**Kick-off: benchtop SCARA robot arm**

Small electronics and laboratory-automation shops buy our assembly tables and control cabinets from the catalogue, then go elsewhere for the robot. We want our own four-axis SCARA arm: shoulder, elbow, lift and turning tool. Plan for 800 a year.

**Work**
- Payload 3 kg, reach 400 mm, stroke 150 mm.
- Shoulder at least ±115°, elbow ±125°, tool ±270°.
- Shoulder and elbow 500°/s, lift 900 mm/s. Half a tool turn in 0.3 s with 0.04 kg m² on the tool.
- Press parts home with 100 N.
- Return to a taught point within 0.02 mm.
- Pick and place all day, indoors, 5 to 40 °C, no wash-down.

**Fit**
- Our tables have four M8 threads on a 160 mm square.
- Guards leave 640 mm above the table, in every position of the arm.
- At most 18 kg, so that two people can set it on a table easily.
- The existing cabinet holds the drives (200 V motors) and the stop circuit. Its plug locks with an M30 x 1.5 coupling ring.
- Our grippers clamp on a 20 mm round end, 30 mm long.
- Customers need 15 wires, one 6 mm and two 4 mm air tubes at the arm.

**Safety**
- The load must not sink when power fails, and an operator must be able to free the lift by hand.
- We will have the arm assessed to ISO 10218-1, including its end stops.

**Money**
- Direct cost at most €2,400 without the cabinet; tooling at most €60,000.

We have our own saws, lathes, mills, grinder, presses, paint line and assembly room. Nearby suppliers do forging, sheet metal, plastics, castings in sand and metal dies, gears, springs, extrusions, plating, rubber, circuit boards and cable sets. Motion parts come from the usual catalogues.

**Design reasoning**

**What the joints have to do**

The hardest case for the shoulder is the arm stretched out with 3 kg on the tool. I allow 7 kg for the outer arm with its motors, centred about 0.3 m out. The inertia is then 3 × 0.4² + 7 × 0.3² plus the inner arm, about 1.2 kg m². About the elbow it is near 0.24 kg m². The static moment at the shoulder is 29 N × 0.4 m + 69 N × 0.3 m, about 32 N m, so strength in bending will not be the problem.

Accuracy will be. A 0.02 mm error at 400 mm is 10 arcseconds. A planetary gearbox with one arcminute of play already gives 0.12 mm, so both joints get strain wave reducers, ratio 50. I take the hat type with a sealed crossed roller bearing, so no separate joint bearings are needed.

- Shoulder: size 25, 39 N m rated and 98 N m peak, with a 400 W motor. Peak torque gives 98 / 1.2 = 82 rad/s², so 500°/s takes 0.11 s, and somewhat longer with the motor's own rotor to speed up. The motor could overload the reducer, so its drive is limited to 98 / 50 = 1.96 N m.
- Elbow: size 20, 24 and 56 N m, with a 200 W motor, limited likewise to 56 / 50 = 1.12 N m.

At 600°/s both motors turn at 5,000 rpm, and they may do 6,000.

I split the reach into 200 + 200 mm. With the elbow at 141° the tool comes within 400 × sin 19.5° = 134 mm of the shoulder axis; 225 + 175 mm would leave 142 mm. The elbow motor could stand in the base and drive through a belt. On the elbow it adds only 0.8 × 0.2² = 0.03 kg m², so it stays there and the belt goes.

**One shaft that lifts and turns**

A carriage on a rail would have to lift the tool motor and its cables. Instead I use a hollow 20 mm ball screw spline shaft, the quill, with a rotary spline nut low in the arm and a rotary screw nut above it. Both motors stay still. The shaft's end is also the 20 mm gripper seat.

The guard height settles how far apart the nuts may be. From the lower stop face to the upper one is 214 mm. With 156 mm between stops, two 10 mm collars and the 30 mm stub, the quill is 420 mm long. Its end works from 5 to 155 mm above the table, so its top reaches 575 mm, and 578 mm at the stop.

The lift has a 100 W motor, a 28 to 48 tooth belt drive and a 20 mm lead: 11.7 mm a motor turn. Pressing with 100 N asks 100 × 0.0117 / 2π = 0.19 N m of a motor rated 0.32 N m. At 1,100 mm/s it turns at 5,660 rpm.

For the tool, one belt stage of 80 to 22 teeth would give about 3.5 N m and half a turn in 0.39 s. That misses. A second stage of 72 to 24 teeth brings the ratio to 10.9 and the peak to 9.6 N m, so half a turn takes 2 × √(π × 0.042 / 9.6) = 0.23 s, with 0.002 kg m² allowed for the drive's own parts. The quill belt then pulls 2.87 N m / 10.5 mm = 273 N. At 20 N a millimetre it must be 15 mm wide, which carries 300 N. The intermediate shaft has a larger bearing (698) above, next to this belt, than below (688).

Turning the spline nut alone would also screw the quill up or down, so the lift motor has to turn along with the tool.

The screw nut sits in a bore 0.5 mm larger than its body. It is tightened once the quill has centred it, so the bracket's sideways errors do not bend the shaft.

**Structure for 800 a year**

Milling the inner arm from solid would start with a 320 x 132 x 51 mm block, 5.8 kg. Pressure die casting needs tools that would eat the €60,000. Gravity die casting in A356 lies between, and I use it for the inner arm and the outer arm's tray. Iron would add 5 to 6 kg over the two and break the 18 kg limit. Walls are 4.5 to 5 mm, drafted 2 to 2.5°, with 2 mm of stock on machined faces.

The base needs one constant section: a 6063 extrusion with a 4.5 mm wall, an 8 mm top and 15 mm feet, sawn to 220 mm. Two laser-cut panels close its ends. A turned 6061 seat carries the shoulder reducer above and the motor below, with both pilots bored in one chucking. The screw nut's bracket is a second extrusion, milled. Motor plates are 4 mm laser-cut steel. The large pulleys are sliced from toothed bar, which saves hobbing. The cover and the cap under the spline nut are moulded in ABS. With no wash-down, the cover may keep an open mouth, through which the upper collar passes with 2 mm all round.

**Getting cables past two joints**

Hollow reducers would hide the harness, but they cost more and push the motors off the axis. I lead it outside, in a 38 mm conduit from a swivelling gland on the base to a swivelling elbow on the J2 axis. The leads hang loose between a tie in the base and one 58 mm under the user panel, so twist spreads over their length. With 0.5 kg of harness at the elbow and 600°/s the pull is 0.5 × 10.5² × 0.2 = 11 N; I allow 15 N.

The user panel is the top of a bent stainless bracket, with the air unions, 15-pin socket, brake button and lamp. Motor power and signals enter the base by one connector with the M30 x 1.5 thread; the user's wires and air have their own socket and unions beside it.

**Ends of travel**

An M8 head under the inner arm meets two on the base at 134°, 2° past the shoulder's ±132°. A lug under the outer arm meets two steel pegs at 143.7°, past the elbow's ±141°. In a runaway at 600°/s the shoulder carries ½ × 1.2 × 10.5² = 66 J and the elbow 13 J. The rotors, turning 50 times as fast, add to both; how much has to be worked out ahead of the crash test. These stops have no rubber: the screws and pegs yield and are replaced. The lift's collars land on rubber, 3 mm beyond each end of the stroke.

**Putting it together**

The shoulder drive is built on its seat and lowered into the base, and the inner arm is screwed on from above. The outer arm is built on the bench: elbow drive, spline nut and quill, intermediate shaft, tool motor, bracket, screw nut, lift motor. Cam screws, turned from above, tension both tool belts; a spring balance hooked into the motor plate tensions the lift belt. The outer arm is then screwed on from below. User panel and harness follow, and the cover comes down over the quill, its 50 mm slot passing the conduit's 45 mm nut. For service the rear panel comes off on a loop of slack harness, which gives access to the encoder batteries.

**Check against the brief**

- Payload, reach, stroke: met by layout and drives, at 3 kg, 400 mm and 150 mm.
- Angles: shoulder ±132° and tool ±360° are met. The elbow's ±141° is met with the arm ahead and the air and user sockets empty. Once the conduit's elbow swings about 120° from the arm's rear, its nut passes 9 mm above the 6 mm air union, where the tube would be. With the shoulder at 115°, that limits the elbow to about 80° toward the same side; at 125° the outer arm would also meet the conduit. In these folded poses the target is **missed**, and the controller excludes them. With the 6 mm tube in, the arm ahead misses it too, at about 120°. It is the price of an outside conduit with the user panel beside it. Before the design is released, the conduit's elbow must stand higher, clear of tubes and plugs in use; how high, below the guards, has to be worked out. Where arm and conduit would still meet, I ask the buyer: will a smaller elbow angle do?
- Speed: met, 600°/s and 1,100 mm/s; motor heating over a full day is to be tested. Full lift and a full 2,600°/s of roll together could ask 6,400 rpm of the lift motor, so the controller holds the lift to 1,000 mm/s while the tool turns, which asks 5,890 rpm at most. 900 mm/s remains available.
- Half turn: met by calculation, 0.23 s.
- Pressing: met, 140 N continuous against 100 N.
- Return within 0.02 mm: to be tested.
- Height: met by the quill, 578 mm at worst. How high the slack conduit arches with its elbow raised and the shoulder turned back is to be tested.
- Mass: about 14 kg estimated, perhaps a kilogram more; met on either figure, to be weighed.
- Table, cabinet, gripper and service connections: met in size, by four 9 mm holes on a 160 mm square, the M30 x 1.5 mouth, a free 20 mm end 30 mm long, and 15 wires, one 6 mm and two 4 mm tubes led to the arm. That the connector's poles match the cabinet's plug isn't shown; the two pole plans must be compared before release.
- Power failure: the lift has a spring-applied brake, with a release button that works through the cabinet. With the cabinet dead the button alone does nothing, so each robot must come with a release box that hangs on the table. It is to plug into the main connector in place of the cabinet and feed the brake through the button, so that only the button frees it. Sixteen lithium AA cells give 16 × 1.5 = 24 V, and their 3 Ah last the 0.3 A brake ten hours. Freeing the lift by hand is met while the cabinet has power; without it, it stays **missed** until that box is designed and tried. The tool axis has no brake. Quill and payload put 35 N × 20 mm / 2π = 0.11 N m on the spline nut, and only drag resists it: that the load must not sink is **missed**. Before the design is released, the tool motor therefore needs a spring-applied brake too, for 0.11 / 10.9 = 0.01 N m. One as long as the lift's, 32 mm, would bring the motor's top to 386 mm, but the tubes and leads under the user panel hang down to about 360 mm there. How to lay them has to be worked out, and so has whether the cabinet's brake output can feed two brakes, which must share it because the main connector has no free pole. The model still has the conduit's elbow at its old, lower height, and lacks the tool motor's brake and the release box.
- End stops and ISO 10218-1: to be tested by a crash test and assessed.
- Daily duty and 5 to 40 °C: to be tested.
- Cost and tooling: not costed, nor is the release box; both sums have to be drawn up against €2,400 and €60,000. Gravity dies, the extruded base, toothed bar, catalogue reducers and the outside conduit serve them.

design.py (build123d, millimetres) builds the pieces and their assembly, and ends with product, the parts list, where each made piece names the folder of its shop programs. Its other words: bodies: what moves as one, the first standing still; joins: how the copies of a body hold; joints: a tree, each at 0 in the pose drawn; stops: copies that meet at the end of a range; couples: gears, screws, belts and cables; cables: drawn only; order: each copy with the way it comes from, and how far; show: about six seconds of the product at work; stands: false if it is held, hung or bolted down; mounted: what a wall, door or bench holds; part_of: the larger machine; carries: the load of its use; yearly: how many are made in a year; spec: the ratings, loads, sizes and flows of such a product; drives: what moves each axis; tools: tool points with their payload; unit: two parts of one bought reducer or screw. Part 1 of 4:

FILE: design.py
"""Four-axis SCARA robot: 400 mm reach, 3 kg payload, 150 mm stroke.

Heights (_Z) count from the table. Castings, covers and brackets have their origin on their link's joint axis at table
level, with x along the link; small pieces have it on their own mounting face.
"""

import functools
import math
from types import SimpleNamespace as Sizes

from build123d import *


# ---- Axes
INNER_L, OUTER_L = 200, 200
SHOULDER_AT, ELBOW_AT = 90, -42
SHOULDER_RANGE, ELBOW_RANGE, ROLL_RANGE = 132, 141, 360
FIT = 0.04  # comes off every pilot
LEAD_IN = 0.5
EDGE_BREAK = 0.3  # on the cut edges of base and arms that a hand or a lead meets; not drawn
PIN_TRAVEL = 1  # the second dowel of a pair stands in a slot so much longer than wide
DRILL_POINT = 140
PITCH = {3: 0.5, 4: 0.7, 5: 0.8, 6: 1, 8: 1.25, 30: 1.5, 32: 1.5}
CORE = {3: 2.5, 4: 3.3, 5: 4.2, 6: 5, 8: 6.8}
CLEAR = {3: 3.4, 4: 4.5, 5: 5.5, 8: 9}
LOOSE = {3: 3.8, 4: 5}  # screw holes that are laser-cut or moulded
CUT_PLAY = 0.6  # on the diameter of what passes a laser-cut hole
CLINCH_D, STUD_D, STUD_L = 4.2, 4, 10  # holes for M3 clinch nuts and standoffs, and for the M4 earth studs
SINK, CLOSE_SINK = {3: 6.5, 4: 8, 5: 10}, 7.5  # counterbores, and that for M4 where the wall is thin
CORD, GROOVE_W, GROOVE_DEEP = 1.5, 2, 1.15  # O-rings
PILOT_CORD, PILOT_CHAMFER = 1, 1.4  # the O-ring in the corner of a motor's pilot
STOCK = 2  # on the machined faces of the castings
ZERO_W, ZERO_DEEP, J1_ZERO_R, ARM_ZERO_R, TRAY_ZERO_R = 5, 2, 59.5, 49, 44  # facing slots take a gauge key when J1 and J2 stand at zero

# ---- Base
BASE_FRONT, BASE_REAR, BASE_H = -65, 155, 153
BASE_HALF, WAIST_HALF, TOP_HALF, FOOT_HALF = 75, 69, 61, 90
SHOULDER_Z, WAIST_TOP_Z, WAIST_Z, FOOT_H, BELLY_Z = 145, 58, 40, 15, 3
WAIST_R, CORNER_R = 30, 6
BASE_WALL, BASE_TOP_WALL, PORT_R = 4.5, 8, 4.5
BOLT_SQUARE, BOLT_FRONT = 160, -25
BOLTS = [(side * BOLT_SQUARE / 2, BOLT_FRONT + k * BOLT_SQUARE) for side in (-1, 1) for k in (0, 1)]
TABLE_PINS, TABLE_PIN, TABLE_PIN_DEEP = [(side * BOLT_SQUARE / 2, BOLT_FRONT + BOLT_SQUARE / 2) for side in (-1, 1)], 6, 8  # from below
PANEL_T, PANEL_FOOT_Z = 2, 4
PANEL_SCREWS = [(side * x, z) for x, z in ((70, 138), (70, 77), (62.5, 9.5)) for side in (-1, 1)] + [(0, 9.5)]
PANEL_THREAD = 8
# The M8 under the arm meets the two M8 on the base square on, 2 degrees past the range of J1. In a runaway with 3 kg (66 J) the stop
# yields at about 21 kN and by 3 mm, which leaves the arm short of the conduit's gland.
STOP_R, STOP_ANGLE, LUG_SPACER = 78, 36.5, 4  # the circle of all three, and the angle from the rear
STOP_HOLE = 8.4  # the base's stops are bolted through its top
CONDUIT_Y, CABLE_HOLE = 125, 30
SEAT_D, SEAT_T, SEAT_SPIGOT, SEAT_PCD, SEAT_SINK = 130, 8, 96, 119, 4.5
SEAT_ROOM = 62  # for the wave generator
SEAT_PIN_AT, SEAT_PIN, SEAT_PIN_L = (0, -SEAT_PCD / 2), 4, 8
EIGHT = [22.5 + 45 * k for k in range(8)]
FOUR = [45 + 90 * k for k in range(4)]
TWELVE, SIXTEEN = [15 + 30 * k for k in range(12)], [11.25 + 22.5 * k for k in range(16)]  # a reducer's brim and circular spline
PAIRS = [a + 90 * k for k in range(4) for a in (45, 75)]  # J1 uses eight of the brim's twelve holes

# ---- Rear panel (x, z)
SOCKET_AT, SOCKET_AF, SOCKET_L, SOCKET_TURN = (0, 54), 36, 34, 15
SOCKET_FLATS, COUPLING, COUPLING_L, EARTH_LEAD = 30, 30, 10, 2  # flats in the panel; M30 x 1.5 for the cabinet plug's coupling ring
INSERT_R, POWER_FROM, SIGNAL_FROM, POWER_PITCH, SIGNAL_PITCH = 13.5, 0.5, -2.5, 4.2, 2.5  # two inserts with an earthed wall between them
POWER_ROWS, SIGNAL_ROWS = {3.5: 6, 7.2: 5, 10.9: 2}, {-4.3: 9, -6.6: 8, -8.9: 7}  # poles in each row
SOCKET_BACK, PLUG_IN, PLUG_OUT, PLUG_PLAY, BARB, LEAD_PLUG_R = 12, 8, 10, 0.1, 0.4, 2.5  # the harness's latching plugs
REAR_DSUB_AT, REAR_AIR_AT = (-42, 48), [(46, 45), (37, 63), (55, 63)]
HOLDER_AT, HOLDER, HOLDER_SCREWS, HOLDER_EAR, CELL_PITCH = (-33, 106), (62, 56, 15), 65, 2, 15
REAR_EARTH_AT = (-24, 24)
BOARD_AT, BOARD, BOARD_HOLES, STANDOFF_L = (36, 110), (52, 48, 1.6), (44, 40), 8
BOARD_X, CELL_PLUG_Y, ENCODER_PLUG_Y = (-12, -4, 4, 12), -17, 14  # one circuit for each encoder

# ---- Motors and hat-type strain wave units, catalogue sizes
FRAME_60 = Sizes(
    side=60, flange=7, pcd=70, pilot=50, pilot_h=3, shaft=14, shaft_l=30, land=17, land_h=5, rotor=32, encoder=24, relief=5, bearing=(35, 10)
)
FRAME_40 = Sizes(
    side=40, flange=6, pcd=46, pilot=30, pilot_h=2.5, shaft=8, shaft_l=25, land=9, land_h=3, rotor=19, encoder=22, relief=4, bearing=(20, 6)
)
STATOR_400W, STATOR_200W, STATOR_100W, BRAKE_L = 88, 66, 56, 32
PLUG, PLUG_SIDE, FLAT_DEEP = (8, 12, 14), 9, 0.5
SHAFT_SEAL, LIP_SEAL = (28, 5), (3.5, 3)  # outside and width; radial and axial room
SIZE_25 = Sizes(
    outer=110, spline=85, spline_t=10, race=88, roller=3.5, ring_z=11, ring_t=18, brim=3, cam=61.2, cup=0.6, tooth=0.7, inner_pcd=77, outer_pcd=102,
    screw=4, inner_oring=66, outer_oring=90
)
SIZE_20 = Sizes(
    outer=90, spline=70, spline_t=8.5, race=72, roller=2.5, ring_z=10, ring_t=16, brim=3, cam=49, cup=0.5, tooth=0.6, inner_pcd=62, outer_pcd=84,
    screw=3, inner_oring=53, outer_oring=73
)
REDUCTION = 50
SPLINE_SUNK, MOTOR_WALL = 9, 14  # the circular spline's recess, and the wall between it and the motor
HUB_D, HUB_PROUD, KEY_W, KEY_L, KEY_DEEP, KEY_Z = 26, 0.5, 5, 18, 3, 18  # DIN 6885 key
WASHER_D, WASHER_T = 22, 3
J1_SPLINE_Z = BASE_H + SEAT_T - SPLINE_SUNK
J1_MOTOR_Z = J1_SPLINE_Z - MOTOR_WALL
J1_BRIM_Z = J1_SPLINE_Z + SIZE_25.ring_z + SIZE_25.ring_t + SIZE_25.brim

# ---- Inner arm
ARM_Z, ARM_TOP_Z, ARM_R1, ARM_R2, ARM_DRAFT, ARM_EDGE = 168, 219, 66, 54, 2, 1.5
BEVEL_W, BEVEL_H = 9, 3
# The pegs stop J2 nearly 3 degrees past its range. In a runaway with 3 kg (13 J) a peg's shank bends at about 5 kN and spares both
# castings; it is driven out from below and renewed.
PEG_AT, PEG_D, PEG_H = (141, 27), 12, 10
PEG_SHANK, PEG_SHANK_L, PEG_GRIP, PEG_SEAT_D, PEG_SEAT, PEG_BOSS_R = 8, 20, 0.04, 13, 1, 7
ARM_SINK, ARM_SINK_EDGE = 7, 1
ARM_WALL, ARM_RIB, GREASE_R, LUG_BOSS_R, LUG_THREAD, CAST_R = 5, 5, 42, 9, 20, 3
ELBOW_POCKET_R, ELBOW_FLOOR, ELBOW_DISH_R, ELBOW_GRIP = 48, 12, 33, 10

# ---- Outer arm tray
BOSS_Z, PAD_Z, TRAY_Z, TRAY_TOP_Z, TRAY_R, TRAY_DRAFT, TRAY_EDGE = 225, 229, 236, 293, 54, 2.5, 3
LUG_END, LUG_HALF = 70, 7
PAD_FROM, PAD_STEP, PAD_HALF, PAD_NECK, PAD_R, PAD_SLOPE = 115, 149, 48, 43, 42, 25
J2_SPLINE_Z = BOSS_Z + SPLINE_SUNK
J2_MOTOR_Z = J2_SPLINE_Z + MOTOR_WALL
J2_BRIM_Z = J2_SPLINE_Z - SIZE_20.ring_z - SIZE_20.ring_t - SIZE_20.brim
TRAY_WALL, FLOOR_Z, BED_Z, BED_FROM, BED_HALF, MOTOR_PAD_R, MOTOR_PAD_END = 4.5, 241, 243, 87, 41.5, 41.5, 45
RIM_BOSS_R, POST_Y, POST_W, POST_SCREWS, J2_SINK, FOOT_SINK = 4.5, 33, 12, (-14, 4), 4, 6
EARTH_AT, BASE_EARTH_AT, EARTH_SEAT_D, EARTH_SEAT_Z = (0, -36.5), (8, CONDUIT_Y), 12, BELLY_Z + BASE_WALL - 0.3

# ---- Quill: ball screw spline 20 x 20 with rotary nuts, of the compact series (nut body 48, flange 64, six holes on 56)
QUILL_D, QUILL_BORE, QUILL_L, QUILL_Z, QUILL_LEAD, STUB_L = 20, 14, 420, 133, 20, 30
STROKE = 150  # the controller keeps it in the middle between the buffers
BALL_R, SPLINE_R, TRACK_DEEP = 1.7, 1.2, 1.2
TOOL_FLAT_L, TOOL_FLAT_DEEP = 20, 1  # for the tool's set screw, and the zero of J4
COLLAR_D, COLLAR_T, COLLAR_SLIT, COLLAR_SCREW, COLLAR_SCREW_X, COLLAR_SEAT = 38, 10, 1.2, 4, 13.3, 5
NUT_BODY, NUT_BODY_L, NUT_FLANGE, NUT_FLANGE_T, NUT_PCD, NUT_ROTOR, NUT_TAIL = 48, 21, 64, 6, 56, 39, 35
SPLINE_NUT_END, SCREW_NUT_END = 19, 14  # from the flange's underside to the pulley's seat
BUFFER_T, BUFFER_BORE, BUFFER_GRIP, NUT_BUFFER_T, NUT_BUFFER_BORE = 10, 29, 0.2, 5, 23
THRUST_WASHER = (22, 38, 1.5)
SPLINE_NUT_L, SCREW_NUT_L, SPLINE_NUT_PCD, SCREW_NUT_PCD, NUT_PILOT = 59, 45, 30, 31, 37
SIX = [60 * k for k in range(6)]
SCREW_NUT_TURN = 30
CAP_Z, CAP_STEP_Z, CAP_R, CAP_STEP_R, CAP_FLANGE_R, CAP_FLANGE_T, CAP_WALL, CAP_MOUTH, CAP_SCREW_R = 197, 212, 25, 28.5, 38, 2.5, 2, 41, 33

# ---- Belt drives
# 3GT belt carries 20 N a mm of width. At the motors' peak of 0.955 N m the lift belt pulls 71 N, the motor belt 83 N and the quill belt 273 N.
# They are set by a sonic meter to 40, 45 and 145 N a strand, over half their pull, so that no strand goes slack; 8.7 teeth or more are in mesh.
# That puts 80 N on the shaft of J3 and 82 N on that of J4, 18.5 mm out; the motors may take 88 N at 25 mm.
BELT_PITCH, CORD_LINE, BELT_BACK, BELT_TOOTH, BELT_TOOTH_R = 3, 0.38, 1.3, 1.1, 0.85
GT_DEEP, GT_R, GT_TIP_R = 1.15, 0.95, 0.25  # the pulleys' round groove
LIFT_BELT = Sizes(length=282, width=10, small=28, large=48, z=404.5)
MOTOR_BELT = Sizes(length=264, width=10, small=24, large=72, z=252.5)
QUILL_BELT = Sizes(length=339, width=15, small=22, large=80, z=264)
BELT_PLAY, BELT_SLACK, RIM_T, PULLEY_HUB_D, PULLEY_HUB_L = 0.5, 6, 1, 18, 6
PULLEY_BORE, PULLEY_PILOT, SPLINE_HUB_D, SPLINE_WEB, RIM_D, RIM_PCD = 22, 2, 44, 10, 81, 62
SCREW_HUB_D, SCREW_WEB, CUP_D, CUP_FLOOR = 42.5, 8, 39, 12.5  # the screw pulley is a cup for the buffer
THREE = [0, 120, 240]
PLATE_T, SLOT_TRAVEL, PLATE_R, PLATE_BACK, PLATE_NECK, PULL_X, PULL_D = 4, 4, 4, 31, 23, -25, 4
J4_PLATE, J4_EAR, J3_PLATE_FROM, J3_PLATE_HALF = (44, 80), 12, 138, 38
# Two cam screws, turned from above, push the idler holder back, and two more the J4 motor's plate; they stand at the middle of their throw.
CAM_THREAD, CAM_L, CAM_D, CAM_H, CAM_THROW, CAM_KEY, CAM_LIFT = 6, 10, 10, 5, 1, 4, 0.5
BEARING_BORE, BEARING_D, BEARING_W, BEARING_LAND, BEARING_RELIEF = 8, 16, 5, 10.6, 13  # 688
TOP_BEARING_D, TOP_BEARING_W, TOP_BEARING_LAND, TOP_BEARING_RELIEF = 19, 6, 11.5, 16  # 698, next to the quill belt
JOURNAL, END_PLAY = BEARING_BORE + 0.005, 0.2  # the journals are ground to k5
IDLER_SEAT, IDLER_GRIP, IDLER_KEY_W, IDLER_KEY_L, IDLER_KEY_DEEP = 10, 0.03, 3, 22, 1.8  # DIN 6885 key
IDLER_SHOULDER_D, IDLER_SHOULDER, IDLER_EDGE = 13, (0.5, 2), 0.3
IDLER_WALL, IDLER_GAP, IDLER_HALF, IDLER_POST, IDLER_BACK, IDLER_HEEL, IDLER_FRONT = 7, 30, 45, (18, 8), 23, 40, 11
IDLER_SLOT, IDLER_CAM_Y, IDLER_PIN_X, IDLER_SCREW_X, IDLER_PIN, IDLER_PIN_L = (-16, 37.5), 36, 4.5, -3.5, 3, 8
IDLER_CAP_BOSS = (25, 30)

# ---- Nut bracket
BRACKET_HALF, BRACKET_WALL, SHOE, SHOE_H, COLUMN, HEAD_END, HEAD_T = 39, 5, (134, 170), 17, (141, 167), 166, 10
SHELF_Z, SHELF_T, SHELF_R, HEAD_Z, GUSSET, WINDOW_Z = 374, 12, 35, 398, 8, 284
WINDOW = [(SHOE[0], 31), (137.5, 27.5), (152, 27.5), (SHOE[1], 33.5)]  # a leg's inner face, 2 mm off both J4 belts
SHELF_BORE = NUT_BODY + 0.5  # the screw nut floats, and is tightened once the quill has centred it
SHOE_Y, SHOE_SCREWS, SHOE_PIN_X, SHOE_PIN, SHOE_PIN_L, HEAD_Y, HEAD_SCREWS = 33.5, (140, 155), 147.5, 4, 12, 31, (150, 160)

# ---- Cover
SKIRT_Z, LEDGE_Z, COVER_TOP_Z, COVER_R, NARROW_R, STEP_X = 286, 311, 464, 57.5, 45.6, 35.5
ROOF_X, ROOF_R, COVER_EDGE, COVER_DRAFT = 73, 200, 2, 1
TURRET_R, TURRET_STEP_R, TURRET_STEP_Z, TURRET_DRAFT, TURRET_BLEND = 23.5, 26.8, 447, 3.5, 7
RECESS_Z, RECESS_R, RIM_SCREW_R, SIDE_SCREW_X = 297, 4, 50.5, 93
CHANNEL_X, CHANNEL_HALF, OPENING_HALF, OPENING_LEAD_IN, BACK_LEAN, SIDE_DRAFT = -37.5, 33.5, 25, 4, 1, 0.6
POCKET_Z, POCKET_END, OPENING_END, FLANGE_Y, LIP_Y = 450, 72, 67.5, 30, 29
BACK_SCREW_Z, TOP_SCREW_X = (325, 375, 425), (-24, 60)
COVER_WALL, WEDGE_FOOT, WEDGE_END = 2.5, 1.5, 2.2
SHUT_OFF = 5  # the lean of the faces on which the parts of its mould meet
COVER_FILLET, WEDGE_FILLET = COVER_WALL / 2, 1  # in the corners between its walls, and in the narrow rooms beside the channel

# ---- Harness bracket with the user panel
SHEET_T, SHEET_R, SHEET_HALF, SHEET_END = 1.5, 1.5, 35, 71
DECK_Z = POCKET_Z - COVER_WALL
ARM_AIR_AT, BUTTON_AT, LAMP_AT, ARM_DSUB_AT = [(39, 16), (33, -17), (49, -17)], (32, 0), (46, 0), (61, 6)
DECK_EARTH_AT = (0, -28)
DSUB_CUT, DSUB_SCREWS, DSUB_HOLE, FINE_PITCH = (20.5, 11.4), 25, 3.2, 0.75  # IEC 60807-3 shell size E, 15 poles, mounted from behind
DSUB_BODY, DSUB_TAIL, DSUB_FLANGE_T, DSUB_NUT_T = (19.3, 10.8), 9, 1, 3
JACK_D, JACK_PITCH, JACK_AF, JACK_H, JACK_L, JACK_DEEP = 2.85, 0.635, 4.75, 4.5, 6, 3.5  # screwlocks, 4-40 UNC
AIR_THREAD, AIR_PITCH, BUTTON_THREAD = {6: 12, 4: 10}, 1, 8  # miniature push-in bulkhead unions: M12 x 1 for 6 mm tube, M10 x 1 for 4 mm
PANEL_NUT_AF, PANEL_NUT_T = {8: 10, 10: 12, 12: 14, 32: 36}, {8: 2.5, 10: 3, 12: 4, 32: 5}

# ---- Conduit
BLOCK, BLOCK_SCREWS, BLOCK_SINK, BLOCK_R = (50, 46, 11), (40, 36), 4.5, 2
CONDUIT_D, FITTING_THREAD, FITTING_BORE, FITTING_THREAD_L = 38, 32, 26, 10
# 440 of conduit lie between the fittings. Straight ahead it needs 420; with the arm to the side the rest bows to the rear
CONDUIT_BOW = [  # place and heading, with x from the gland toward the elbow
    ((-15, 23, 270), (-7, 11, 16)), ((-15, 60, 364), (7, 3, 19)), ((30, 52, 430), (14, -7, 13))
]
GLAND_AF, GLAND_H, CUFF_L = 42, 30, 12
ELBOW_D, ELBOW_BEND, ELBOW_Z, ELBOW_NUT_D, ELBOW_NUT_L, ELBOW_RIBS, SWIVEL_D, SWIVEL_AF = 34, 33, 497, 45, 30, 12, 29, 38
ELBOW_RIB_W, SOCKET_RIM = 6, 2
TIE_X, TIE_L, TIE_FINGER, TIE_BAR, TIE_TIP, TIE_Z, TIE_W = -12.8, 28, 8, (8, 44), (3, 12), -20, 4.8  # strain relief
HANGER_X, HANGER_L, HANGER_W, HANGER_TIE_Z, HANGER_NOTCH = -25.8, 66, 24, -58, 7  # holds the harness well below the swivel

# Cap screws are of class 12.9, button heads of 10.9, zinc flake coated; all go in with threadlocker, but for those on plastics.
# The conduit fittings' threads take a locking compound made for plastics.
# Each earth lug lies on bare metal between two serrated lock washers.
SCREWS = {
    "Panel screw": ("ISO4762", 3, 8), "Seat screw": ("ISO4762", 4, 10),
    "Stop screw": ("ISO4762", 8, 20), "Lug screw": ("ISO4762", 8, 20), "Block screw": ("ISO4762", 3, 12), "Block bolt": ("ISO4762", 3, 20),
    "J1 spline screw": ("ISO4762", 4, 25), "J1 brim screw": ("ISO4762", 4, 40), "J2 spline screw": ("ISO4762", 3, 25),
    "J2 brim screw": ("ISO4762", 3, 20), "Motor screw": ("ISO4762", 4, 14), "Generator screw": ("ISO4762", 5, 12),
    "Nut screw": ("ISO4762", 4, 14), "Spline pulley screw": ("ISO4762", 4, 16), "Screw pulley screw": ("ISO4762", 4, 14),
    "Flange screw": ("ISO7380", 3, 8), "Small motor screw": ("ISO4762", 4, 10),
    "Idler screw": ("ISO4762", 4, 14), "Bracket screw": ("ISO4762", 5, 16), "Collar screw": ("ISO4762", COLLAR_SCREW, 14),
    "Fitting screw": ("ISO7380", 3, 8), "Cell holder screw": ("ISO7380", 3, 8), "Earth screw": ("ISO4762", 4, 8),
}
WASHER_SCREWS = {"Plate screw": (4, 12), "Holder screw": (4, 14), "Cap screw": (3, 8), "Cover screw": (3, 10), "Cover flange screw": (3, 6)}
NUTS = {3: (5.5, 2.4), 4: (7, 3.2), 8: (13, 6.8)}
HEADS = {"ISO4762": {3: (5.5, 3, 2.5), 4: (7, 4, 3), 5: (8.5, 5, 4), 8: (13, 8, 6)}, "ISO7380": {3: (5.7, 1.65, 2)}}
WASHERS = {3: (3.2, 7, 0.5), 4: (4.3, 9, 0.8), 8: (8.4, 16, 1.6)}
TERMINAL_T, LOCK_WASHER = 1, (4.3, 8, 0.5)

UP = (Align.CENTER, Align.CENTER, Align.MIN)
DOWN = (Align.CENTER, Align.CENTER, Align.MAX)
FLIP = Rot(180, 0, 0)
CUT = Mode.SUBTRACT


def tan(angle):
    return math.tan(math.radians(angle))


def polar(r, angle, centre=(0, 0)):
    return centre[0] + r * math.cos(math.radians(angle)), centre[1] + r * math.sin(math.radians(angle))


def circle_of(pcd, angles, centre=(0, 0)):
    return [polar(pcd / 2, a, centre) for a in angles]


def corners(size, centre=(0, 0)):
    return [(centre[0] + i * size[0] / 2, centre[1] + j * size[1] / 2) for i in (-1, 1) for j in (-1, 1)]


def both_sides(xs, y):
    return [(x, side * y) for x in xs for side in (-1, 1)]


def at(points, z, turn=Location()):
    return [Pos(x, y, z) * turn for x, y in points]


def pitch_d(teeth):
    return teeth * BELT_PITCH / math.pi


def tip_d(teeth):
    return round(pitch_d(teeth) - 2 * CORD_LINE, 2)


def span(belt):
    """The centre distance at which a belt of stock length is taut."""
    small, large = pitch_d(belt.small), pitch_d(belt.large)
    free = belt.length - math.pi * (small + large) / 2
    return round((free + math.sqrt(free**2 - 2 * (large - small) ** 2)) / 4, 1)


def back_x(z):
    """The outer face of the cover's rear flanges, which lean forward."""
    return CHANNEL_X + (z - RECESS_Z) * tan(BACK_LEAN)


def opening_half(z):
    """Half the width of the opening between those flanges."""
    return OPENING_HALF + (z - RECESS_Z) * tan(SIDE_DRAFT)


QUILL_AT = (OUTER_L, 0)
IDLER_X = OUTER_L - span(QUILL_BELT)
J4_MOTOR_X = IDLER_X - span(MOTOR_BELT)
J3_MOTOR_X = OUTER_L - span(LIFT_BELT)
J4_PULLEY_Z = MOTOR_BELT.z - BELT_PLAY - RIM_T
J4_MOTOR_Z = J4_PULLEY_Z + FRAME_40.shaft_l
POST_Z = J4_MOTOR_Z - PLATE_T
SPLINE_NUT_TOP = BED_Z + SPLINE_NUT_END
SCREW_NUT_TOP = SHELF_Z + SCREW_NUT_END
SPLINE_TEETH = (QUILL_BELT.z - BELT_PLAY - SPLINE_NUT_TOP, QUILL_BELT.z + QUILL_BELT.width + BELT_PLAY - SPLINE_NUT_TOP)
SCREW_TEETH = (LIFT_BELT.z - 3 * BELT_PLAY - SCREW_NUT_TOP, LIFT_BELT.z + LIFT_BELT.width + BELT_PLAY - SCREW_NUT_TOP)
IDLER_PULLEY_W = MOTOR_BELT.width + 2 * BELT_PLAY
PINION = (IDLER_SHOULDER[1] + IDLER_PULLEY_W, IDLER_GAP - BELT_PLAY)
IDLER_KEY_Z = (IDLER_SHOULDER[1] + PINION[1]) / 2
COLLAR_Z = (QUILL_Z + STUB_L, QUILL_Z + QUILL_L - COLLAR_T)
NUT_BUFFER_Z = SPLINE_NUT_TOP - SPLINE_NUT_L - NUT_BUFFER_T
LIFT_RANGE = (SCREW_NUT_TOP + CUP_FLOOR + BUFFER_T + THRUST_WASHER[2] - COLLAR_Z[1], NUT_BUFFER_Z - COLLAR_Z[0] - COLLAR_T)
LIFT_LOW, LIFT_HIGH = ((sum(LIFT_RANGE) + side * STROKE) / 2 for side in (-1, 1))
STOP_SCREWS = circle_of(2 * STOP_R, (90 - STOP_ANGLE, 90 + STOP_ANGLE))
PEGS = both_sides(PEG_AT[:1], PEG_AT[1])
TIE_HOLES = corners(BLOCK_SCREWS)[:2]
BASE_BLOCK_BOLTS, BASE_BLOCK_THREADS = ([(y, CONDUIT_Y + side * x) for x, y in TIE_HOLES] for side in (1, -1))
RIM_SCREWS = both_sides([SIDE_SCREW_X], RIM_SCREW_R) + circle_of(2 * RIM_SCREW_R, (-45, 45), QUILL_AT)
LIP_SCREWS = both_sides([-math.sqrt(RIM_SCREW_R**2 - LIP_Y**2)], LIP_Y)
FOOT_SCREW = (-RIM_SCREW_R, 0)
POST_HOLES = both_sides([J4_MOTOR_X + x for x in POST_SCREWS], POST_Y)
POST_ENDS = (J4_MOTOR_X + POST_SCREWS[0], J4_MOTOR_X + J4_EAR + CAM_D / 2)
POSTS, POST_L = both_sides([sum(POST_ENDS) / 2], POST_Y), POST_ENDS[1] - POST_ENDS[0]
PLATE_CAMS, IDLER_CAMS = both_sides(POST_ENDS[1:], POST_Y), both_sides([IDLER_X + IDLER_FRONT + CAM_D / 2], IDLER_CAM_Y)
IDLER_HOLES = both_sides([IDLER_X + IDLER_SLOT[0]], IDLER_SLOT[1])
IDLER_POST_Y = IDLER_HALF - IDLER_POST[1] / 2
IDLER_PIN_DEEP, SHOE_PIN_DEEP = IDLER_PIN_L / 2 + 0.2, SHOE_PIN_L / 2 + 1  # in the idler's cap and in the nut bracket
CAP_SCREWS = circle_of(2 * CAP_SCREW_R, (90, 270), QUILL_AT)
SCREW_NUT_HOLES = circle_of(NUT_PCD, [a + SCREW_NUT_TURN for a in SIX], QUILL_AT)
BACK_HOLES = [  # they follow the lean of the channel's sides, so that each washer lies clear of the corner's fillet
    Pos(back_x(z), side * (FLANGE_Y - (BACK_SCREW_Z[-1] - z) * tan(SIDE_DRAFT)), z) * Rot(0, BACK_LEAN - 90, 0) for z, side in both_sides(BACK_SCREW_Z, 1)
]


# ---- Features that many pieces share


def turned(*outline):
    """A body of revolution about z, from (radius, height) points."""
    with BuildPart() as body:
        with BuildSketch(Plane.XZ):
            Polygon(*outline, align=None)
        revolve(axis=Axis.Z)
    return body.part


def drill_depth(d, depth):
    """The core hole under a blind thread runs three pitches deeper."""
    return math.ceil(2 * (depth + 3 * PITCH[d])) / 2


def tapped(d, depth):
    """A blind tapped hole below z = 0."""
    r, deep = CORE[d] / 2, drill_depth(d, depth)
    return turned((0, 0), (d / 2, 0), (d / 2, -depth), (r, -depth), (r, -deep), (0, -deep - r / tan(DRILL_POINT / 2)))


def reamed(d, depth):
    """A blind dowel hole below z = 0."""
    r = d / 2 - 0.1
    return turned((0, 0), (d / 2, 0), (d / 2, -depth), (r, -depth), (r, -depth - 1), (0, -depth - 1 - r / tan(DRILL_POINT / 2)))


def pin_slot(d):
    """The second dowel's hole, drawn out along y toward the first: it only keeps the piece from turning."""
    with BuildSketch() as slot:
        SlotCenterToCenter(PIN_TRAVEL, d, rotation=90)
    return slot.sketch


def bored(d, depth, lead_in=LEAD_IN):
    """A pilot bore with its lead-in, below z = 0."""
    return turned((0, 0), (d / 2 + lead_in, 0), (d / 2, -lead_in), (d / 2, -depth), (0, -depth))


def groove(oring):
    """The face groove for an O-ring of that bore, below z = 0."""
    r = (oring + CORD) / 2
    return turned((r - GROOVE_W / 2, 0), (r + GROOVE_W / 2, 0), (r + GROOVE_W / 2, -GROOVE_DEEP), (r - GROOVE_W / 2, -GROOVE_DEEP))


def zero_slot(r):
    """A gauge slot along x, from r out through the rim, below z = 0."""
    with BuildPart() as slot:
        with BuildSketch():
            with Locations((r + 2 * ZERO_W, 0)):
                SlotCenterToCenter(4 * ZERO_W, ZERO_W)
        extrude(amount=-ZERO_DEEP)
    return slot.part


def dsub_cutout():
    with BuildSketch() as cutout:
        RectangleRounded(*DSUB_CUT[::-1], 2)
        SlotCenterToCenter(DSUB_SCREWS, DSUB_HOLE, rotation=90)
    return cutout.sketch


def flatted(play):
    """The main connector's threaded neck, or with play its hole in the panel; two flats keep it from turning."""
    with BuildSketch() as neck:
        Circle((FITTING_THREAD + play) / 2)
        Rectangle(2 * FITTING_THREAD, SOCKET_FLATS + play, mode=Mode.INTERSECT)
    return neck.sketch


def drafted(r, z0, z1, draft):
    """A cone of radius r at z0 that narrows toward z1."""
    return turned((0, z0), (r, z0), (r - abs(z1 - z0) * tan(draft), z1), (0, z1))


def creases(part, hollow):
    """The sharp inside corners of a solid, or else its sharp outside edges."""
    normals = {}
    for face in part.faces():
        for edge in face.edges():
            normals.setdefault(edge, []).append(face.normal_at(edge @ 0.5))
    sharp = {edge: pair[0] - pair[-1] for edge, pair in normals.items() if pair[0].get_angle(pair[-1]) > 20}
    return ShapeList(edge for edge, across in sharp.items() if part.is_inside(edge @ 0.5 + across / 10) == hollow)


def stadium(r, z, start=0, end=OUTER_L):
    with BuildSketch(Plane.XY.offset(z)) as plan:
        with Locations(((start + end) / 2, 0)):
            SlotCenterToCenter(end - start, 2 * r)
    return plan.sketch


def wrap(r1, r2, distance):
    """The outline round two circles on the x axis."""
    angle = math.degrees(math.acos((r1 - r2) / distance))
    a, b = polar(r1, -angle), polar(r2, -angle, (distance, 0))
    with BuildSketch() as plan:
        with BuildLine():
            Line(a, b)
            ThreePointArc(b, (distance + r2, 0), (b[0], -b[1]))
            Line((b[0], -b[1]), (a[0], -a[1]))
            ThreePointArc((a[0], -a[1]), (-r1, 0), a)
        make_face()
    return plan.sketch


def toothed(teeth, z=0):
    """A 3GT pulley's section: round grooves that blend into the tips."""
    tip, step = tip_d(teeth) / 2, 360 / teeth
    middle, blend = tip - GT_DEEP + GT_R, tip - GT_TIP_R  # the radii on which the centres of groove and blend lie
    half = math.degrees(math.acos((middle**2 + blend**2 - (GT_R + GT_TIP_R) ** 2) / (2 * middle * blend)))
    with BuildSketch(Plane.XY.offset(z)) as wheel:
        with BuildLine():
            for angle in (k * step for k in range(teeth)):
                centre, flanks = Vector(polar(middle, angle)), []
                for side in (-1, 1):
                    pivot, crest = (Vector(polar(r, angle + side * half)) for r in (blend, tip))
                    flanks.append(centre + (pivot - centre).normalized() * GT_R)
                    ThreePointArc(crest, pivot + (crest + flanks[-1] - pivot * 2).normalized() * GT_TIP_R, flanks[-1])
                ThreePointArc(flanks[0], polar(tip - GT_DEEP, angle), flanks[1])
                ThreePointArc(*[polar(tip, angle + a) for a in (half, step / 2, step - half)])
        make_face()
    return wheel.sketch


# ---- Base


def base_outline():
    with BuildSketch() as outline:
        half = [(WAIST_HALF, BELLY_Z), (WAIST_HALF, WAIST_Z), (BASE_HALF, WAIST_TOP_Z), (BASE_HALF, SHOULDER_Z), (TOP_HALF, BASE_H)]
        Polygon(*half, *[(-x, z) for x, z in half[::-1]], align=None)
        fillet(outline.vertices().filter_by_position(Axis.Y, WAIST_Z, WAIST_TOP_Z), WAIST_R)
        fillet(outline.vertices().filter_by_position(Axis.Y, SHOULDER_Z, BASE_H), CORNER_R)
    return outline.sketch


def base_section():
    """The extruded tube with its feet and the beads for the panel screws."""
    with BuildSketch() as hollow:
        offset(base_outline(), -BASE_WALL)
        with Locations((0, BASE_H)):
            Rectangle(2 * BASE_HALF, 2 * BASE_TOP_WALL, mode=CUT)
        with Locations(*PANEL_SCREWS):
            Circle(PORT_R, mode=CUT)
        with Locations(*[(math.copysign(abs(x) + PORT_R, x), z - PORT_R) for x, z in PANEL_SCREWS if x and z < FOOT_H]):
            Rectangle(2 * PORT_R, 4 * PORT_R, mode=CUT)
            Rectangle(4 * PORT_R, 2 * PORT_R, mode=CUT)
        with Locations(*[(x, z + PORT_R) for x, z in PANEL_SCREWS if z > BASE_H - 2 * BASE_TOP_WALL]):
            Rectangle(2 * PORT_R, 2 * PORT_R, mode=CUT)
    with BuildSketch() as section:
        add(base_outline())
        with Locations(*[(side * (FOOT_HALF + WAIST_HALF) / 2, FOOT_H / 2) for side in (-1, 1)]):
            Rectangle(FOOT_HALF - WAIST_HALF, FOOT_H)
        fillet([v for v in section.vertices() if abs(v.Y - FOOT_H) < 0.01], 1)
        add(hollow.sketch, mode=CUT)
    return section.sketch


def make_base():
    with BuildPart() as base:
        extrude(Plane.XZ.offset(-BASE_REAR) * base_section(), BASE_REAR - BASE_FRONT, dir=(0, -1, 0))
        with Locations((0, 0, BASE_H)):
            add(bored(SEAT_SPIGOT, BASE_TOP_WALL), mode=CUT)
            with Locations((0, CONDUIT_Y)):
                add(bored(CABLE_HOLE, BASE_TOP_WALL), mode=CUT)
            with Locations(SEAT_PIN_AT):
                add(reamed(SEAT_PIN, SEAT_PIN_L / 2), mode=CUT)
            for d, holes in ((4, circle_of(SEAT_PCD, EIGHT)), (STOP_HOLE, STOP_SCREWS), (3, BASE_BLOCK_THREADS), (CLEAR[3], BASE_BLOCK_BOLTS)):
                with Locations(*holes):
                    Cylinder(d / 2, BASE_TOP_WALL, align=DOWN, mode=CUT)
        with Locations(*BOLTS):
            Cylinder(CLEAR[8] / 2, FOOT_H, align=UP, mode=CUT)
        with Locations(*at(TABLE_PINS, 0, FLIP)):
            add(reamed(TABLE_PIN, TABLE_PIN_DEEP), mode=CUT)
        with Locations((*BASE_EARTH_AT, EARTH_SEAT_Z)):  # earth screw with its bare spot face
            Cylinder(EARTH_SEAT_D / 2, 2 * PORT_R, align=UP, mode=CUT)
            Cylinder(4 / 2, BASE_WALL, align=DOWN, mode=CUT)
        with Locations(*[Pos(x, y, z) * Rot(turn, 0, 0) for x, z in PANEL_SCREWS for y, turn in ((BASE_FRONT, 90), (BASE_REAR, -90))]):
            add(tapped(3, PANEL_THREAD), mode=CUT)
    return base.part


def panel_outline():
    with BuildSketch() as outline:
        add(base_outline())
        Rectangle(2 * BASE_HALF, 2 * PANEL_FOOT_Z, mode=CUT)
        fillet(outline.vertices().group_by(Axis.Y)[0], PANEL_T)
        with Locations(*PANEL_SCREWS):
            Circle(LOOSE[3] / 2, mode=CUT)
    return outline.sketch


def make_front_panel():
    with BuildPart() as panel:
        extrude(panel_outline(), PANEL_T)
    return panel.part


JACK_POSTS = circle_of(DSUB_SCREWS, (90, 270))
HOLDER_HOLES = circle_of(HOLDER_SCREWS, (90, 270), HOLDER_AT)
STANDOFFS = corners(BOARD_HOLES, BOARD_AT)


def make_rear_panel():
    """Seen from inside; z = 0 is its outer face."""
    with BuildPart() as panel:
        with BuildSketch():
            add(panel_outline())
            with Locations(SOCKET_AT):
                add(flatted(CUT_PLAY), mode=CUT)
            for place, tube in zip(REAR_AIR_AT, (6, 4, 4)):
                with Locations(place):
                    Circle((AIR_THREAD[tube] + CUT_PLAY) / 2, mode=CUT)
            with Locations(REAR_DSUB_AT):
                add(dsub_cutout(), mode=CUT)
            for d, holes in ((LOOSE[3], HOLDER_HOLES), (CLINCH_D, STANDOFFS), (STUD_D, [REAR_EARTH_AT])):
                with Locations(*holes):
                    Circle(d / 2, mode=CUT)
        extrude(amount=PANEL_T)
    return panel.part


def make_battery_board():
    with BuildPart() as board:
        with BuildSketch():
            Rectangle(*BOARD[:2])
            with Locations(*corners(BOARD_HOLES)):
                Circle(3.2 / 2, mode=CUT)
        extrude(amount=BOARD[2])
    return board.part


SEAT_MOTOR, SEAT_FLOOR = J1_MOTOR_Z - BASE_H, J1_SPLINE_Z - BASE_H
SEAT_PILOT_L = FRAME_60.pilot_h + 1


def make_j1_seat():
    """Carries the J1 reducer above and the motor below; z = 0 lies on the base."""
    spigot, c = (SEAT_SPIGOT - FIT) / 2, LEAD_IN
    with BuildPart() as seat:
        add(
            turned(
                (0, SEAT_MOTOR), (spigot - c, SEAT_MOTOR), (spigot, SEAT_MOTOR + c), (spigot, 0), (SEAT_D / 2, 0), (SEAT_D / 2, SEAT_T - c),
                (SEAT_D / 2 - c, SEAT_T), (0, SEAT_T)
            )
        )
        with Locations((0, 0, SEAT_T)):
            add(bored(SIZE_25.spline, SPLINE_SUNK), mode=CUT)
            with Locations(*circle_of(SEAT_PCD, EIGHT)):
                CounterBoreHole(CLEAR[4] / 2, SINK[4] / 2, SEAT_SINK, SEAT_T)
            with Locations(Rot(0, 0, 90)):
                add(zero_slot(J1_ZERO_R), mode=CUT)
        with Locations(Pos(*SEAT_PIN_AT) * FLIP):
            add(reamed(SEAT_PIN, SEAT_PIN_L / 2 + 0.5), mode=CUT)
        with Locations((0, 0, SEAT_FLOOR)):
            Cylinder(SEAT_ROOM / 2, MOTOR_WALL - SEAT_PILOT_L, align=DOWN, mode=CUT)
            add(groove(SIZE_25.inner_oring), mode=CUT)
        with Locations(Pos(0, 0, SEAT_MOTOR) * FLIP):
            add(bored(FRAME_60.pilot, SEAT_PILOT_L, PILOT_CHAMFER), mode=CUT)
            with Locations(*circle_of(SIZE_25.inner_pcd, SIXTEEN)):
                CounterBoreHole(CLEAR[4] / 2, SINK[4] / 2, SEAT_SINK, MOTOR_WALL)
            with Locations(*circle_of(FRAME_60.pcd, FOUR)):
                add(tapped(4, 8.5), mode=CUT)
    return seat.part


def make_generator_washer():
    c = LEAD_IN
    return turned((CLEAR[5] / 2, 0), (WASHER_D / 2, 0), (WASHER_D / 2, WASHER_T - c), (WASHER_D / 2 - c, WASHER_T), (CLEAR[5] / 2, WASHER_T))


def make_conduit_block():
    with BuildPart() as block:
        with BuildSketch():
            RectangleRounded(*BLOCK[:2], BLOCK_R)
            Circle(FITTING_THREAD / 2, mode=CUT)  # M32 x 1.5 of the conduit fittings
        extrude(amount=BLOCK[2])
        with Locations(*at(corners(BLOCK_SCREWS), BLOCK[2])):
            CounterBoreHole(CLEAR[3] / 2, SINK[3] / 2, BLOCK_SINK)
    return block.part


# ---- Inner arm


def arm_plan(inset, z):
    """The arm's outline at height z, less inset all round."""
    less = inset + (z - ARM_Z) * tan(ARM_DRAFT)
    return wrap(ARM_R1 - less, ARM_R2 - less, INNER_L)


def dish(r, z0, z1):
    """A cast round pocket from z0 to its floor at z1."""
    with BuildPart() as pocket:
        add(drafted(r, z0, z1, ARM_DRAFT))
        fillet(pocket.edges().filter_by(GeomType.CIRCLE).sort_by(SortBy.RADIUS)[0], CAST_R)
    return pocket.part


@functools.cache
def inner_arm_casting():
    parting, ceiling = ARM_Z - STOCK, ARM_TOP_Z - ARM_WALL
    side = math.degrees(math.asin((ARM_R1 - ARM_R2) / INNER_L))
    rim = ARM_R1 - (ARM_TOP_Z - ARM_Z) * tan(ARM_DRAFT)
    with BuildPart() as bevels:
        with BuildSketch(Plane.YZ.rotated((0, 0, -side))):
            Polygon(
                (rim - 2 * BEVEL_W, ARM_TOP_Z + BEVEL_H), (rim + BEVEL_W, ARM_TOP_Z - 2 * BEVEL_H), (rim + BEVEL_W, ARM_TOP_Z + BEVEL_H), align=None
            )
        extrude(amount=INNER_L)
        mirror(about=Plane.XZ)
        for x, r in ((0, ARM_R1), (INNER_L, ARM_R2)):
            with Locations((x, 0)):
                add(drafted(r + 1, ARM_TOP_Z - 3 * BEVEL_H, ARM_TOP_Z + 2 * BEVEL_H, 15), mode=CUT)
    with BuildPart() as bays:  # either side of the rib
        with BuildSketch(Plane.XY.offset(parting)) as plan:
            add(arm_plan(ARM_WALL, parting))
            Circle(ARM_R1 - ARM_WALL / 2, mode=CUT)
            with Locations((INNER_L, 0)):
                Circle(ELBOW_POCKET_R + ARM_WALL - 1, mode=CUT)
            with Locations((INNER_L / 2, 0)):
                Rectangle(INNER_L, ARM_RIB - 1, mode=CUT)
            SlotCenterToCenter(2 * STOP_R, 2 * LUG_BOSS_R, mode=CUT)
            for x, y in PEGS:
                with Locations((x, y)):
                    SlotCenterPoint(((INNER_L - x) / 2, -y / 2), (0, 0), 2 * PEG_BOSS_R, mode=CUT)
            tangent = [((STOP_R, 0), LUG_BOSS_R), *[(peg, PEG_BOSS_R) for peg in PEGS]]
            fillet([v for v in plan.vertices() if all(math.dist((v.X, v.Y), boss) > r + 0.01 for boss, r in tangent)], 2 * CAST_R)
        extrude(amount=ceiling - parting, taper=ARM_DRAFT)
        fillet(bays.edges().group_by(Axis.Z)[-1], CAST_R)
    with BuildPart() as casting:
        extrude(Pos(0, 0, parting) * arm_plan(0, parting), ARM_TOP_Z - parting, dir=(0, 0, 1), taper=ARM_DRAFT)
        fillet(casting.edges().group_by(Axis.Z)[-1], ARM_EDGE)
        add(bevels.part, mode=CUT)
        add(bays.part, mode=CUT)
        add(dish(SIZE_25.outer / 2 - STOCK, parting, J1_BRIM_Z - STOCK), mode=CUT)
        add(dish(GREASE_R, J1_BRIM_Z - STOCK, ceiling), mode=CUT)
        with Locations((INNER_L, 0)):
            add(dish(ELBOW_POCKET_R, parting, J2_BRIM_Z - ELBOW_FLOOR), mode=CUT)
            add(dish(ELBOW_DISH_R, J2_BRIM_Z - ELBOW_FLOOR, J2_BRIM_Z - ARM_WALL), mode=CUT)
            add(dish(SIZE_20.outer / 2 - STOCK, ARM_TOP_Z, J2_BRIM_Z + STOCK), mode=CUT)
    return casting.part


def make_inner_arm():
    with BuildPart() as arm:
        add(inner_arm_casting())
        split(bisect_by=Plane.XY.offset(ARM_Z))
        with Locations(Pos(0, 0, ARM_Z) * FLIP):
            add(bored(SIZE_25.outer, J1_BRIM_Z - ARM_Z), mode=CUT)
            with Locations((STOP_R, 0)):
                add(tapped(8, LUG_THREAD), mode=CUT)
            with Locations(Rot(0, 0, 180)):
                add(zero_slot(J1_ZERO_R), mode=CUT)
        with Locations(Pos(0, 0, J1_BRIM_Z) * FLIP):
            add(groove(SIZE_25.outer_oring), mode=CUT)
        with Locations(*at(circle_of(SIZE_25.outer_pcd, PAIRS), ARM_TOP_Z)):
            add(bored(SINK[4], ARM_SINK, ARM_SINK_EDGE), mode=CUT)
            Hole(CLEAR[4] / 2, ARM_TOP_Z - J1_BRIM_Z)
        with Locations(*at(PEGS, ARM_TOP_Z)):
            CounterBoreHole(PEG_SHANK / 2, PEG_SEAT_D / 2, PEG_SEAT, ARM_TOP_Z - ARM_Z)
        with Locations((INNER_L, 0, ARM_TOP_Z)):
            add(bored(SIZE_20.outer, ARM_TOP_Z - J2_BRIM_Z), mode=CUT)
            with Locations(Rot(0, 0, 90)):
                add(zero_slot(ARM_ZERO_R), mode=CUT)
        with Locations((INNER_L, 0, J2_BRIM_Z)):
            add(groove(SIZE_20.outer_oring), mode=CUT)
        with Locations(*at(circle_of(SIZE_20.outer_pcd, TWELVE, (INNER_L, 0)), ARM_Z, FLIP)):  # from below
            CounterBoreHole(CLEAR[3] / 2, SINK[3] / 2, J2_BRIM_Z - ELBOW_GRIP - ARM_Z, J2_BRIM_Z - ARM_Z)
    return arm.part


def make_stop_peg():
    """Painted like the arm; z = 0 lies on its seat."""
    shank, r, low, top, c = (PEG_SHANK + PEG_GRIP) / 2, PEG_D / 2, -PEG_SHANK_L, PEG_SEAT + PEG_H, LEAD_IN
    with BuildPart() as peg:
        with BuildSketch(Plane.XZ):
            Polygon((0, low), (shank - c, low), (shank, low + 3 * c), (shank, 0), (r, 0), (r, top), (0, top), align=None)
        revolve(axis=Axis.Z)
        chamfer(peg.edges().filter_by(GeomType.CIRCLE).sort_by(Axis.Z)[-1], c)
    return peg.part


# ---- Outer arm


def tray_r(z):
    return TRAY_R - (TRAY_TOP_Z - z) * tan(TRAY_DRAFT)


def bed_plan(z):
    """The raised, machined bed for idler, bracket and spline nut."""
    with BuildSketch(Plane.XY.offset(z)) as plan:
        with Locations((BED_FROM, 0)):
            Rectangle(OUTER_L - BED_FROM, 2 * BED_HALF, align=(Align.MIN, Align.CENTER))
        with Locations(QUILL_AT):
            Circle(BED_HALF)
        fillet(plan.vertices().group_by(Axis.X)[0], 2 * CAST_R)
    return plan.sketch


def foot_of(builder, z):
    """The edges along which the last feature stands on the level z."""
    return [edge for edge in builder.edges(Select.LAST) if abs(edge.center().Z - z) < 0.01]

@functools.cache
def tray_casting():
    parting = TRAY_TOP_Z + STOCK
    with BuildPart() as room:
        extrude(stadium(tray_r(parting) - TRAY_WALL, parting), FLOOR_Z - parting, taper=TRAY_DRAFT)
        with BuildSketch(Plane.XZ):
            Polygon(
                (-TRAY_R, FLOOR_Z), (MOTOR_PAD_END + J2_MOTOR_Z - FLOOR_Z, FLOOR_Z), (MOTOR_PAD_END, J2_MOTOR_Z - 1), (-TRAY_R, J2_MOTOR_Z - 1),
                align=None
            )
        extrude(amount=TRAY_R, both=True, mode=CUT)
        fillet(
            [
                e
                for e in room.edges() if e.bounding_box().max.Z < J2_MOTOR_Z and max(
                    abs(e.center().Y), e.center().X - OUTER_L, -e.center().X
                ) > BED_HALF
            ],
            CAST_R
        )
        with Locations(*RIM_SCREWS, *LIP_SCREWS, FOOT_SCREW):
            add(drafted(RIM_BOSS_R + (parting - FLOOR_Z + 1) * tan(TRAY_DRAFT), FLOOR_Z - 1, parting + 1, TRAY_DRAFT), mode=CUT)
    with BuildPart() as casting:
        extrude(stadium(tray_r(parting), parting), TRAY_Z - parting, taper=TRAY_DRAFT)
        fillet(casting.edges().group_by(Axis.Z)[0], TRAY_EDGE)
        add(drafted(tray_r(FLOOR_Z) - 0.1, FLOOR_Z, BOSS_Z - STOCK, TRAY_DRAFT))
        with BuildSketch(Plane.XY.offset(TRAY_Z)):  # the lug that meets the stops of J2
            with Locations((LUG_END, 0)):
                RectangleRounded(LUG_END / 2, 2 * LUG_HALF + 1, CAST_R, align=(Align.MAX, Align.CENTER))
        extrude(amount=BOSS_Z - STOCK - TRAY_Z, taper=TRAY_DRAFT)
        with BuildSketch(Plane.XY.offset(TRAY_Z)) as pad:
            with Locations(((PAD_FROM + PAD_STEP) / 2, 0)):
                RectangleRounded(PAD_STEP - PAD_FROM, 2 * PAD_HALF, CAST_R + 1)
            with BuildSketch(mode=Mode.PRIVATE) as nose:
                add(Pos(PAD_STEP, 0) * wrap(PAD_NECK, PAD_R, OUTER_L - PAD_STEP))
                split(bisect_by=Plane.YZ.offset(PAD_FROM + 2 * CAST_R))
            add(nose.sketch)
        extrude(amount=PAD_Z - TRAY_Z, taper=PAD_SLOPE)
        add(room.part, mode=CUT)
        add(drafted(MOTOR_PAD_R, J2_MOTOR_Z - 1, J2_MOTOR_Z + STOCK, 5))
        fillet(foot_of(casting, J2_MOTOR_Z - 1), ARM_EDGE)
        extrude(bed_plan(FLOOR_Z), BED_Z + STOCK - FLOOR_Z, taper=TRAY_DRAFT)
        fillet(foot_of(casting, FLOOR_Z), ARM_EDGE)
        with BuildSketch(Plane.XY.offset(FLOOR_Z)):  # posts for the J4 motor plate
            with Locations(*POSTS):
                SlotCenterToCenter(POST_L, POST_W + 2)
        extrude(amount=POST_Z + STOCK - FLOOR_Z, taper=ARM_DRAFT)
        fillet(casting.edges(Select.NEW), ARM_EDGE)
        add(dish(SIZE_20.spline / 2 - STOCK, BOSS_Z - STOCK, J2_SPLINE_Z - STOCK), mode=CUT)
        add(drafted(FRAME_60.pilot / 2 - STOCK, J2_MOTOR_Z + STOCK, J2_SPLINE_Z - STOCK, ARM_DRAFT), mode=CUT)
        with Locations(QUILL_AT):
            add(drafted(NUT_BODY / 2 - STOCK, BED_Z + STOCK, PAD_Z, ARM_DRAFT), mode=CUT)
    return casting.part


def make_outer_arm():
    with BuildPart() as tray:
        add(tray_casting())
        split(bisect_by=Plane.XY.offset(BOSS_Z))
        split(bisect_by=Plane.XY.offset(TRAY_TOP_Z), keep=Keep.BOTTOM)
        extrude(bed_plan(BED_Z), STOCK, mode=CUT)
        with Locations(*at(POSTS, POST_Z)):
            Box(POST_L + POST_W + 2, POST_W + 2, STOCK, align=UP, mode=CUT)
        with Locations((0, 0, J2_MOTOR_Z)):
            Cylinder(MOTOR_PAD_R + 0.25, STOCK, align=UP, mode=CUT)
            add(bored(FRAME_60.pilot, MOTOR_WALL + STOCK, PILOT_CHAMFER), mode=CUT)
            with Locations(*circle_of(SIZE_20.inner_pcd, SIXTEEN)):
                CounterBoreHole(CLEAR[3] / 2, SINK[3] / 2, J2_SINK, MOTOR_WALL)
            with Locations(*circle_of(FRAME_60.pcd, FOUR), EARTH_AT):
                add(tapped(4, 8.5), mode=CUT)
        with Locations(Pos(0, 0, BOSS_Z) * FLIP):
            add(bored(SIZE_20.spline, SPLINE_SUNK), mode=CUT)
            with Locations(Rot(0, 0, -90)):
                add(zero_slot(TRAY_ZERO_R), mode=CUT)
        with Locations(Pos(0, 0, J2_SPLINE_Z) * FLIP):
            add(groove(SIZE_20.inner_oring), mode=CUT)
        with Locations((0, 0, BED_Z)):
            with Locations(QUILL_AT):
                add(bored(NUT_BODY, BED_Z - PAD_Z), mode=CUT)
            with Locations(*circle_of(NUT_PCD, SIX, QUILL_AT), *IDLER_HOLES):
                Cylinder(4 / 2, BED_Z - PAD_Z, align=DOWN, mode=CUT)
            with Locations(*IDLER_CAMS):
                Cylinder(CAM_THREAD / 2, BED_Z - PAD_Z, align=DOWN, mode=CUT)
            with Locations(*both_sides([SHOE_PIN_X], SHOE_Y)):
                add(reamed(SHOE_PIN, SHOE_PIN_L / 2), mode=CUT)
        with Locations(*at(both_sides(SHOE_SCREWS, SHOE_Y), PAD_Z, FLIP)):
            CounterBoreHole(CLEAR[5] / 2, SINK[5] / 2, FOOT_SINK, BED_Z - PAD_Z)
        with Locations(*at(CAP_SCREWS, PAD_Z, FLIP)):
            add(tapped(3, 7), mode=CUT)
        with Locations(*at(POST_HOLES, POST_Z)):
            add(tapped(4, 9.5), mode=CUT)
        with Locations(*at(PLATE_CAMS, POST_Z)):
            add(tapped(CAM_THREAD, CAM_L + 2), mode=CUT)
        with Locations(*at([*RIM_SCREWS, *LIP_SCREWS, FOOT_SCREW], TRAY_TOP_Z)):
            add(tapped(3, 10), mode=CUT)
    return tray.part


def bracket_section(stock=0):
    """The extruded section in (x, z), with stock on the faces that are milled."""
    shoe, under, rear, front = BED_Z + SHOE_H, SHELF_Z - SHELF_T, *COLUMN
    nose = OUTER_L + SHELF_R + stock
    with BuildSketch() as section:
        Polygon(
            (SHOE[0], BED_Z - stock), (SHOE[1], BED_Z - stock), (SHOE[1], shoe - (SHOE[1] - front)), (front, shoe), (front, under - 3 * GUSSET),
            (front + GUSSET, under),
            (nose, under), (nose, SHELF_Z + stock), (HEAD_END + 1, SHELF_Z + stock), (HEAD_END + 1, SHELF_Z - 1), (rear + BRACKET_WALL, SHELF_Z - 1),
            (rear + BRACKET_WALL, HEAD_Z - HEAD_T),
            (HEAD_END, HEAD_Z - HEAD_T), (HEAD_END, HEAD_Z + stock), (rear, HEAD_Z + stock), (rear, shoe + rear - SHOE[0]), (SHOE[0], shoe),
            align=None,
        )
        with Locations(((rear + front) / 2, (shoe + under) / 2)):
            RectangleRounded(front - rear - 2 * BRACKET_WALL, under - shoe, CAST_R, mode=CUT)
    return section.sketch


def shelf_plan():
    return Pos(COLUMN[1] + GUSSET, 0) * wrap(BRACKET_HALF + 0.5, SHELF_R - 0.5, OUTER_L - COLUMN[1] - GUSSET)


def make_nut_bracket():
    with BuildPart() as bracket:
        extrude(Plane.XZ * bracket_section(), BRACKET_HALF, both=True)
        with BuildSketch(Plane.XY.offset(SHELF_Z)):
            with Locations((COLUMN[1] + GUSSET, 0)):
                Rectangle(OUTER_L, 3 * BRACKET_HALF, align=(Align.MIN, Align.CENTER))
            add(shelf_plan(), mode=CUT)
        extrude(amount=-SHELF_T, mode=CUT)
        with BuildSketch(Plane.XY.offset(BED_Z)):  # the J4 belts run through
            Polygon(*[(x, -y) for x, y in WINDOW], *WINDOW[::-1], align=None)
        extrude(amount=WINDOW_Z - BED_Z, mode=CUT)
        with Locations(*at(both_sides(SHOE_SCREWS, SHOE_Y), BED_Z, FLIP)):
            add(tapped(5, 10), mode=CUT)
        with Locations(*at(both_sides([SHOE_PIN_X], SHOE_Y), BED_Z, FLIP)):
            add(reamed(SHOE_PIN, SHOE_PIN_DEEP), mode=CUT)
        extrude(Pos(SHOE_PIN_X, SHOE_Y, BED_Z) * pin_slot(SHOE_PIN), SHOE_PIN_DEEP, mode=CUT)
        with Locations((*QUILL_AT, SHELF_Z)):
            add(bored(SHELF_BORE, SHELF_T), mode=CUT)
        with Locations(*at(SCREW_NUT_HOLES, SHELF_Z)):
            Cylinder(4 / 2, SHELF_T, align=DOWN, mode=CUT)
        with Locations(*at(both_sides(HEAD_SCREWS, HEAD_Y), HEAD_Z)):
            Cylinder(4 / 2, HEAD_T, align=DOWN, mode=CUT)
    return bracket.part


def motor_plate(side, screws, y, pull_holes=()):
    """A plate for a 40 mm motor, from one side of its outline. Two screws at these x stand in each of its slots."""
    with BuildPart() as plate:
        with BuildSketch() as plan:
            Polygon(*[(x, -half) for x, half in side], *side[::-1], align=None)
            fillet(plan.vertices(), PLATE_R)
            for place in pull_holes:
                with Locations(place):
                    Circle((PULL_D + CUT_PLAY) / 2, mode=CUT)
            Circle(FRAME_40.pilot / 2, mode=CUT)
            with Locations(*circle_of(FRAME_40.pcd, FOUR)):
                Circle(4 / 2, mode=CUT)
            with Locations(*both_sides([sum(screws) / 2], y)):
                SlotCenterToCenter(screws[1] - screws[0] + SLOT_TRAVEL, LOOSE[4], mode=CUT)
        extrude(amount=PLATE_T)
    return plate.part


def make_j4_motor_plate():
    """The cam screws bear on the front edges of its ears."""
    end, half = J4_PLATE[0] / 2, J4_PLATE[1] / 2
    return motor_plate([(-end, half), (J4_EAR, half), (J4_EAR, PLATE_NECK), (end, PLATE_NECK)], POST_SCREWS, POST_Y)


def make_j3_motor_plate():
    """A spring balance, hooked into its tail, tensions the belt. A long key reaches the idler holder's screws and cams on both sides of its neck."""
    rear, front = J3_PLATE_FROM - J3_MOTOR_X, HEAD_END + SLOT_TRAVEL / 2 - J3_MOTOR_X
    side = [(-PLATE_BACK, PLATE_NECK), (rear, PLATE_NECK), (rear, J3_PLATE_HALF), (front, J3_PLATE_HALF)]
    return motor_plate(side, [x - J3_MOTOR_X for x in HEAD_SCREWS], HEAD_Y, [(PULL_X, 0)])


IDLER_PINS, IDLER_CAP_SCREWS = both_sides([IDLER_PIN_X], IDLER_POST_Y), both_sides([IDLER_SCREW_X], IDLER_POST_Y)


def idler_foot():
    """Its heel narrows between the bosses of the cover's screws."""
    side = [(-IDLER_BACK, IDLER_HEEL), (-IDLER_POST[0] / 2, IDLER_HALF), (IDLER_FRONT, IDLER_HALF)]
    with BuildSketch() as foot:
        Polygon(*[(x, -y) for x, y in side], *side[::-1], align=None)
    return foot.sketch
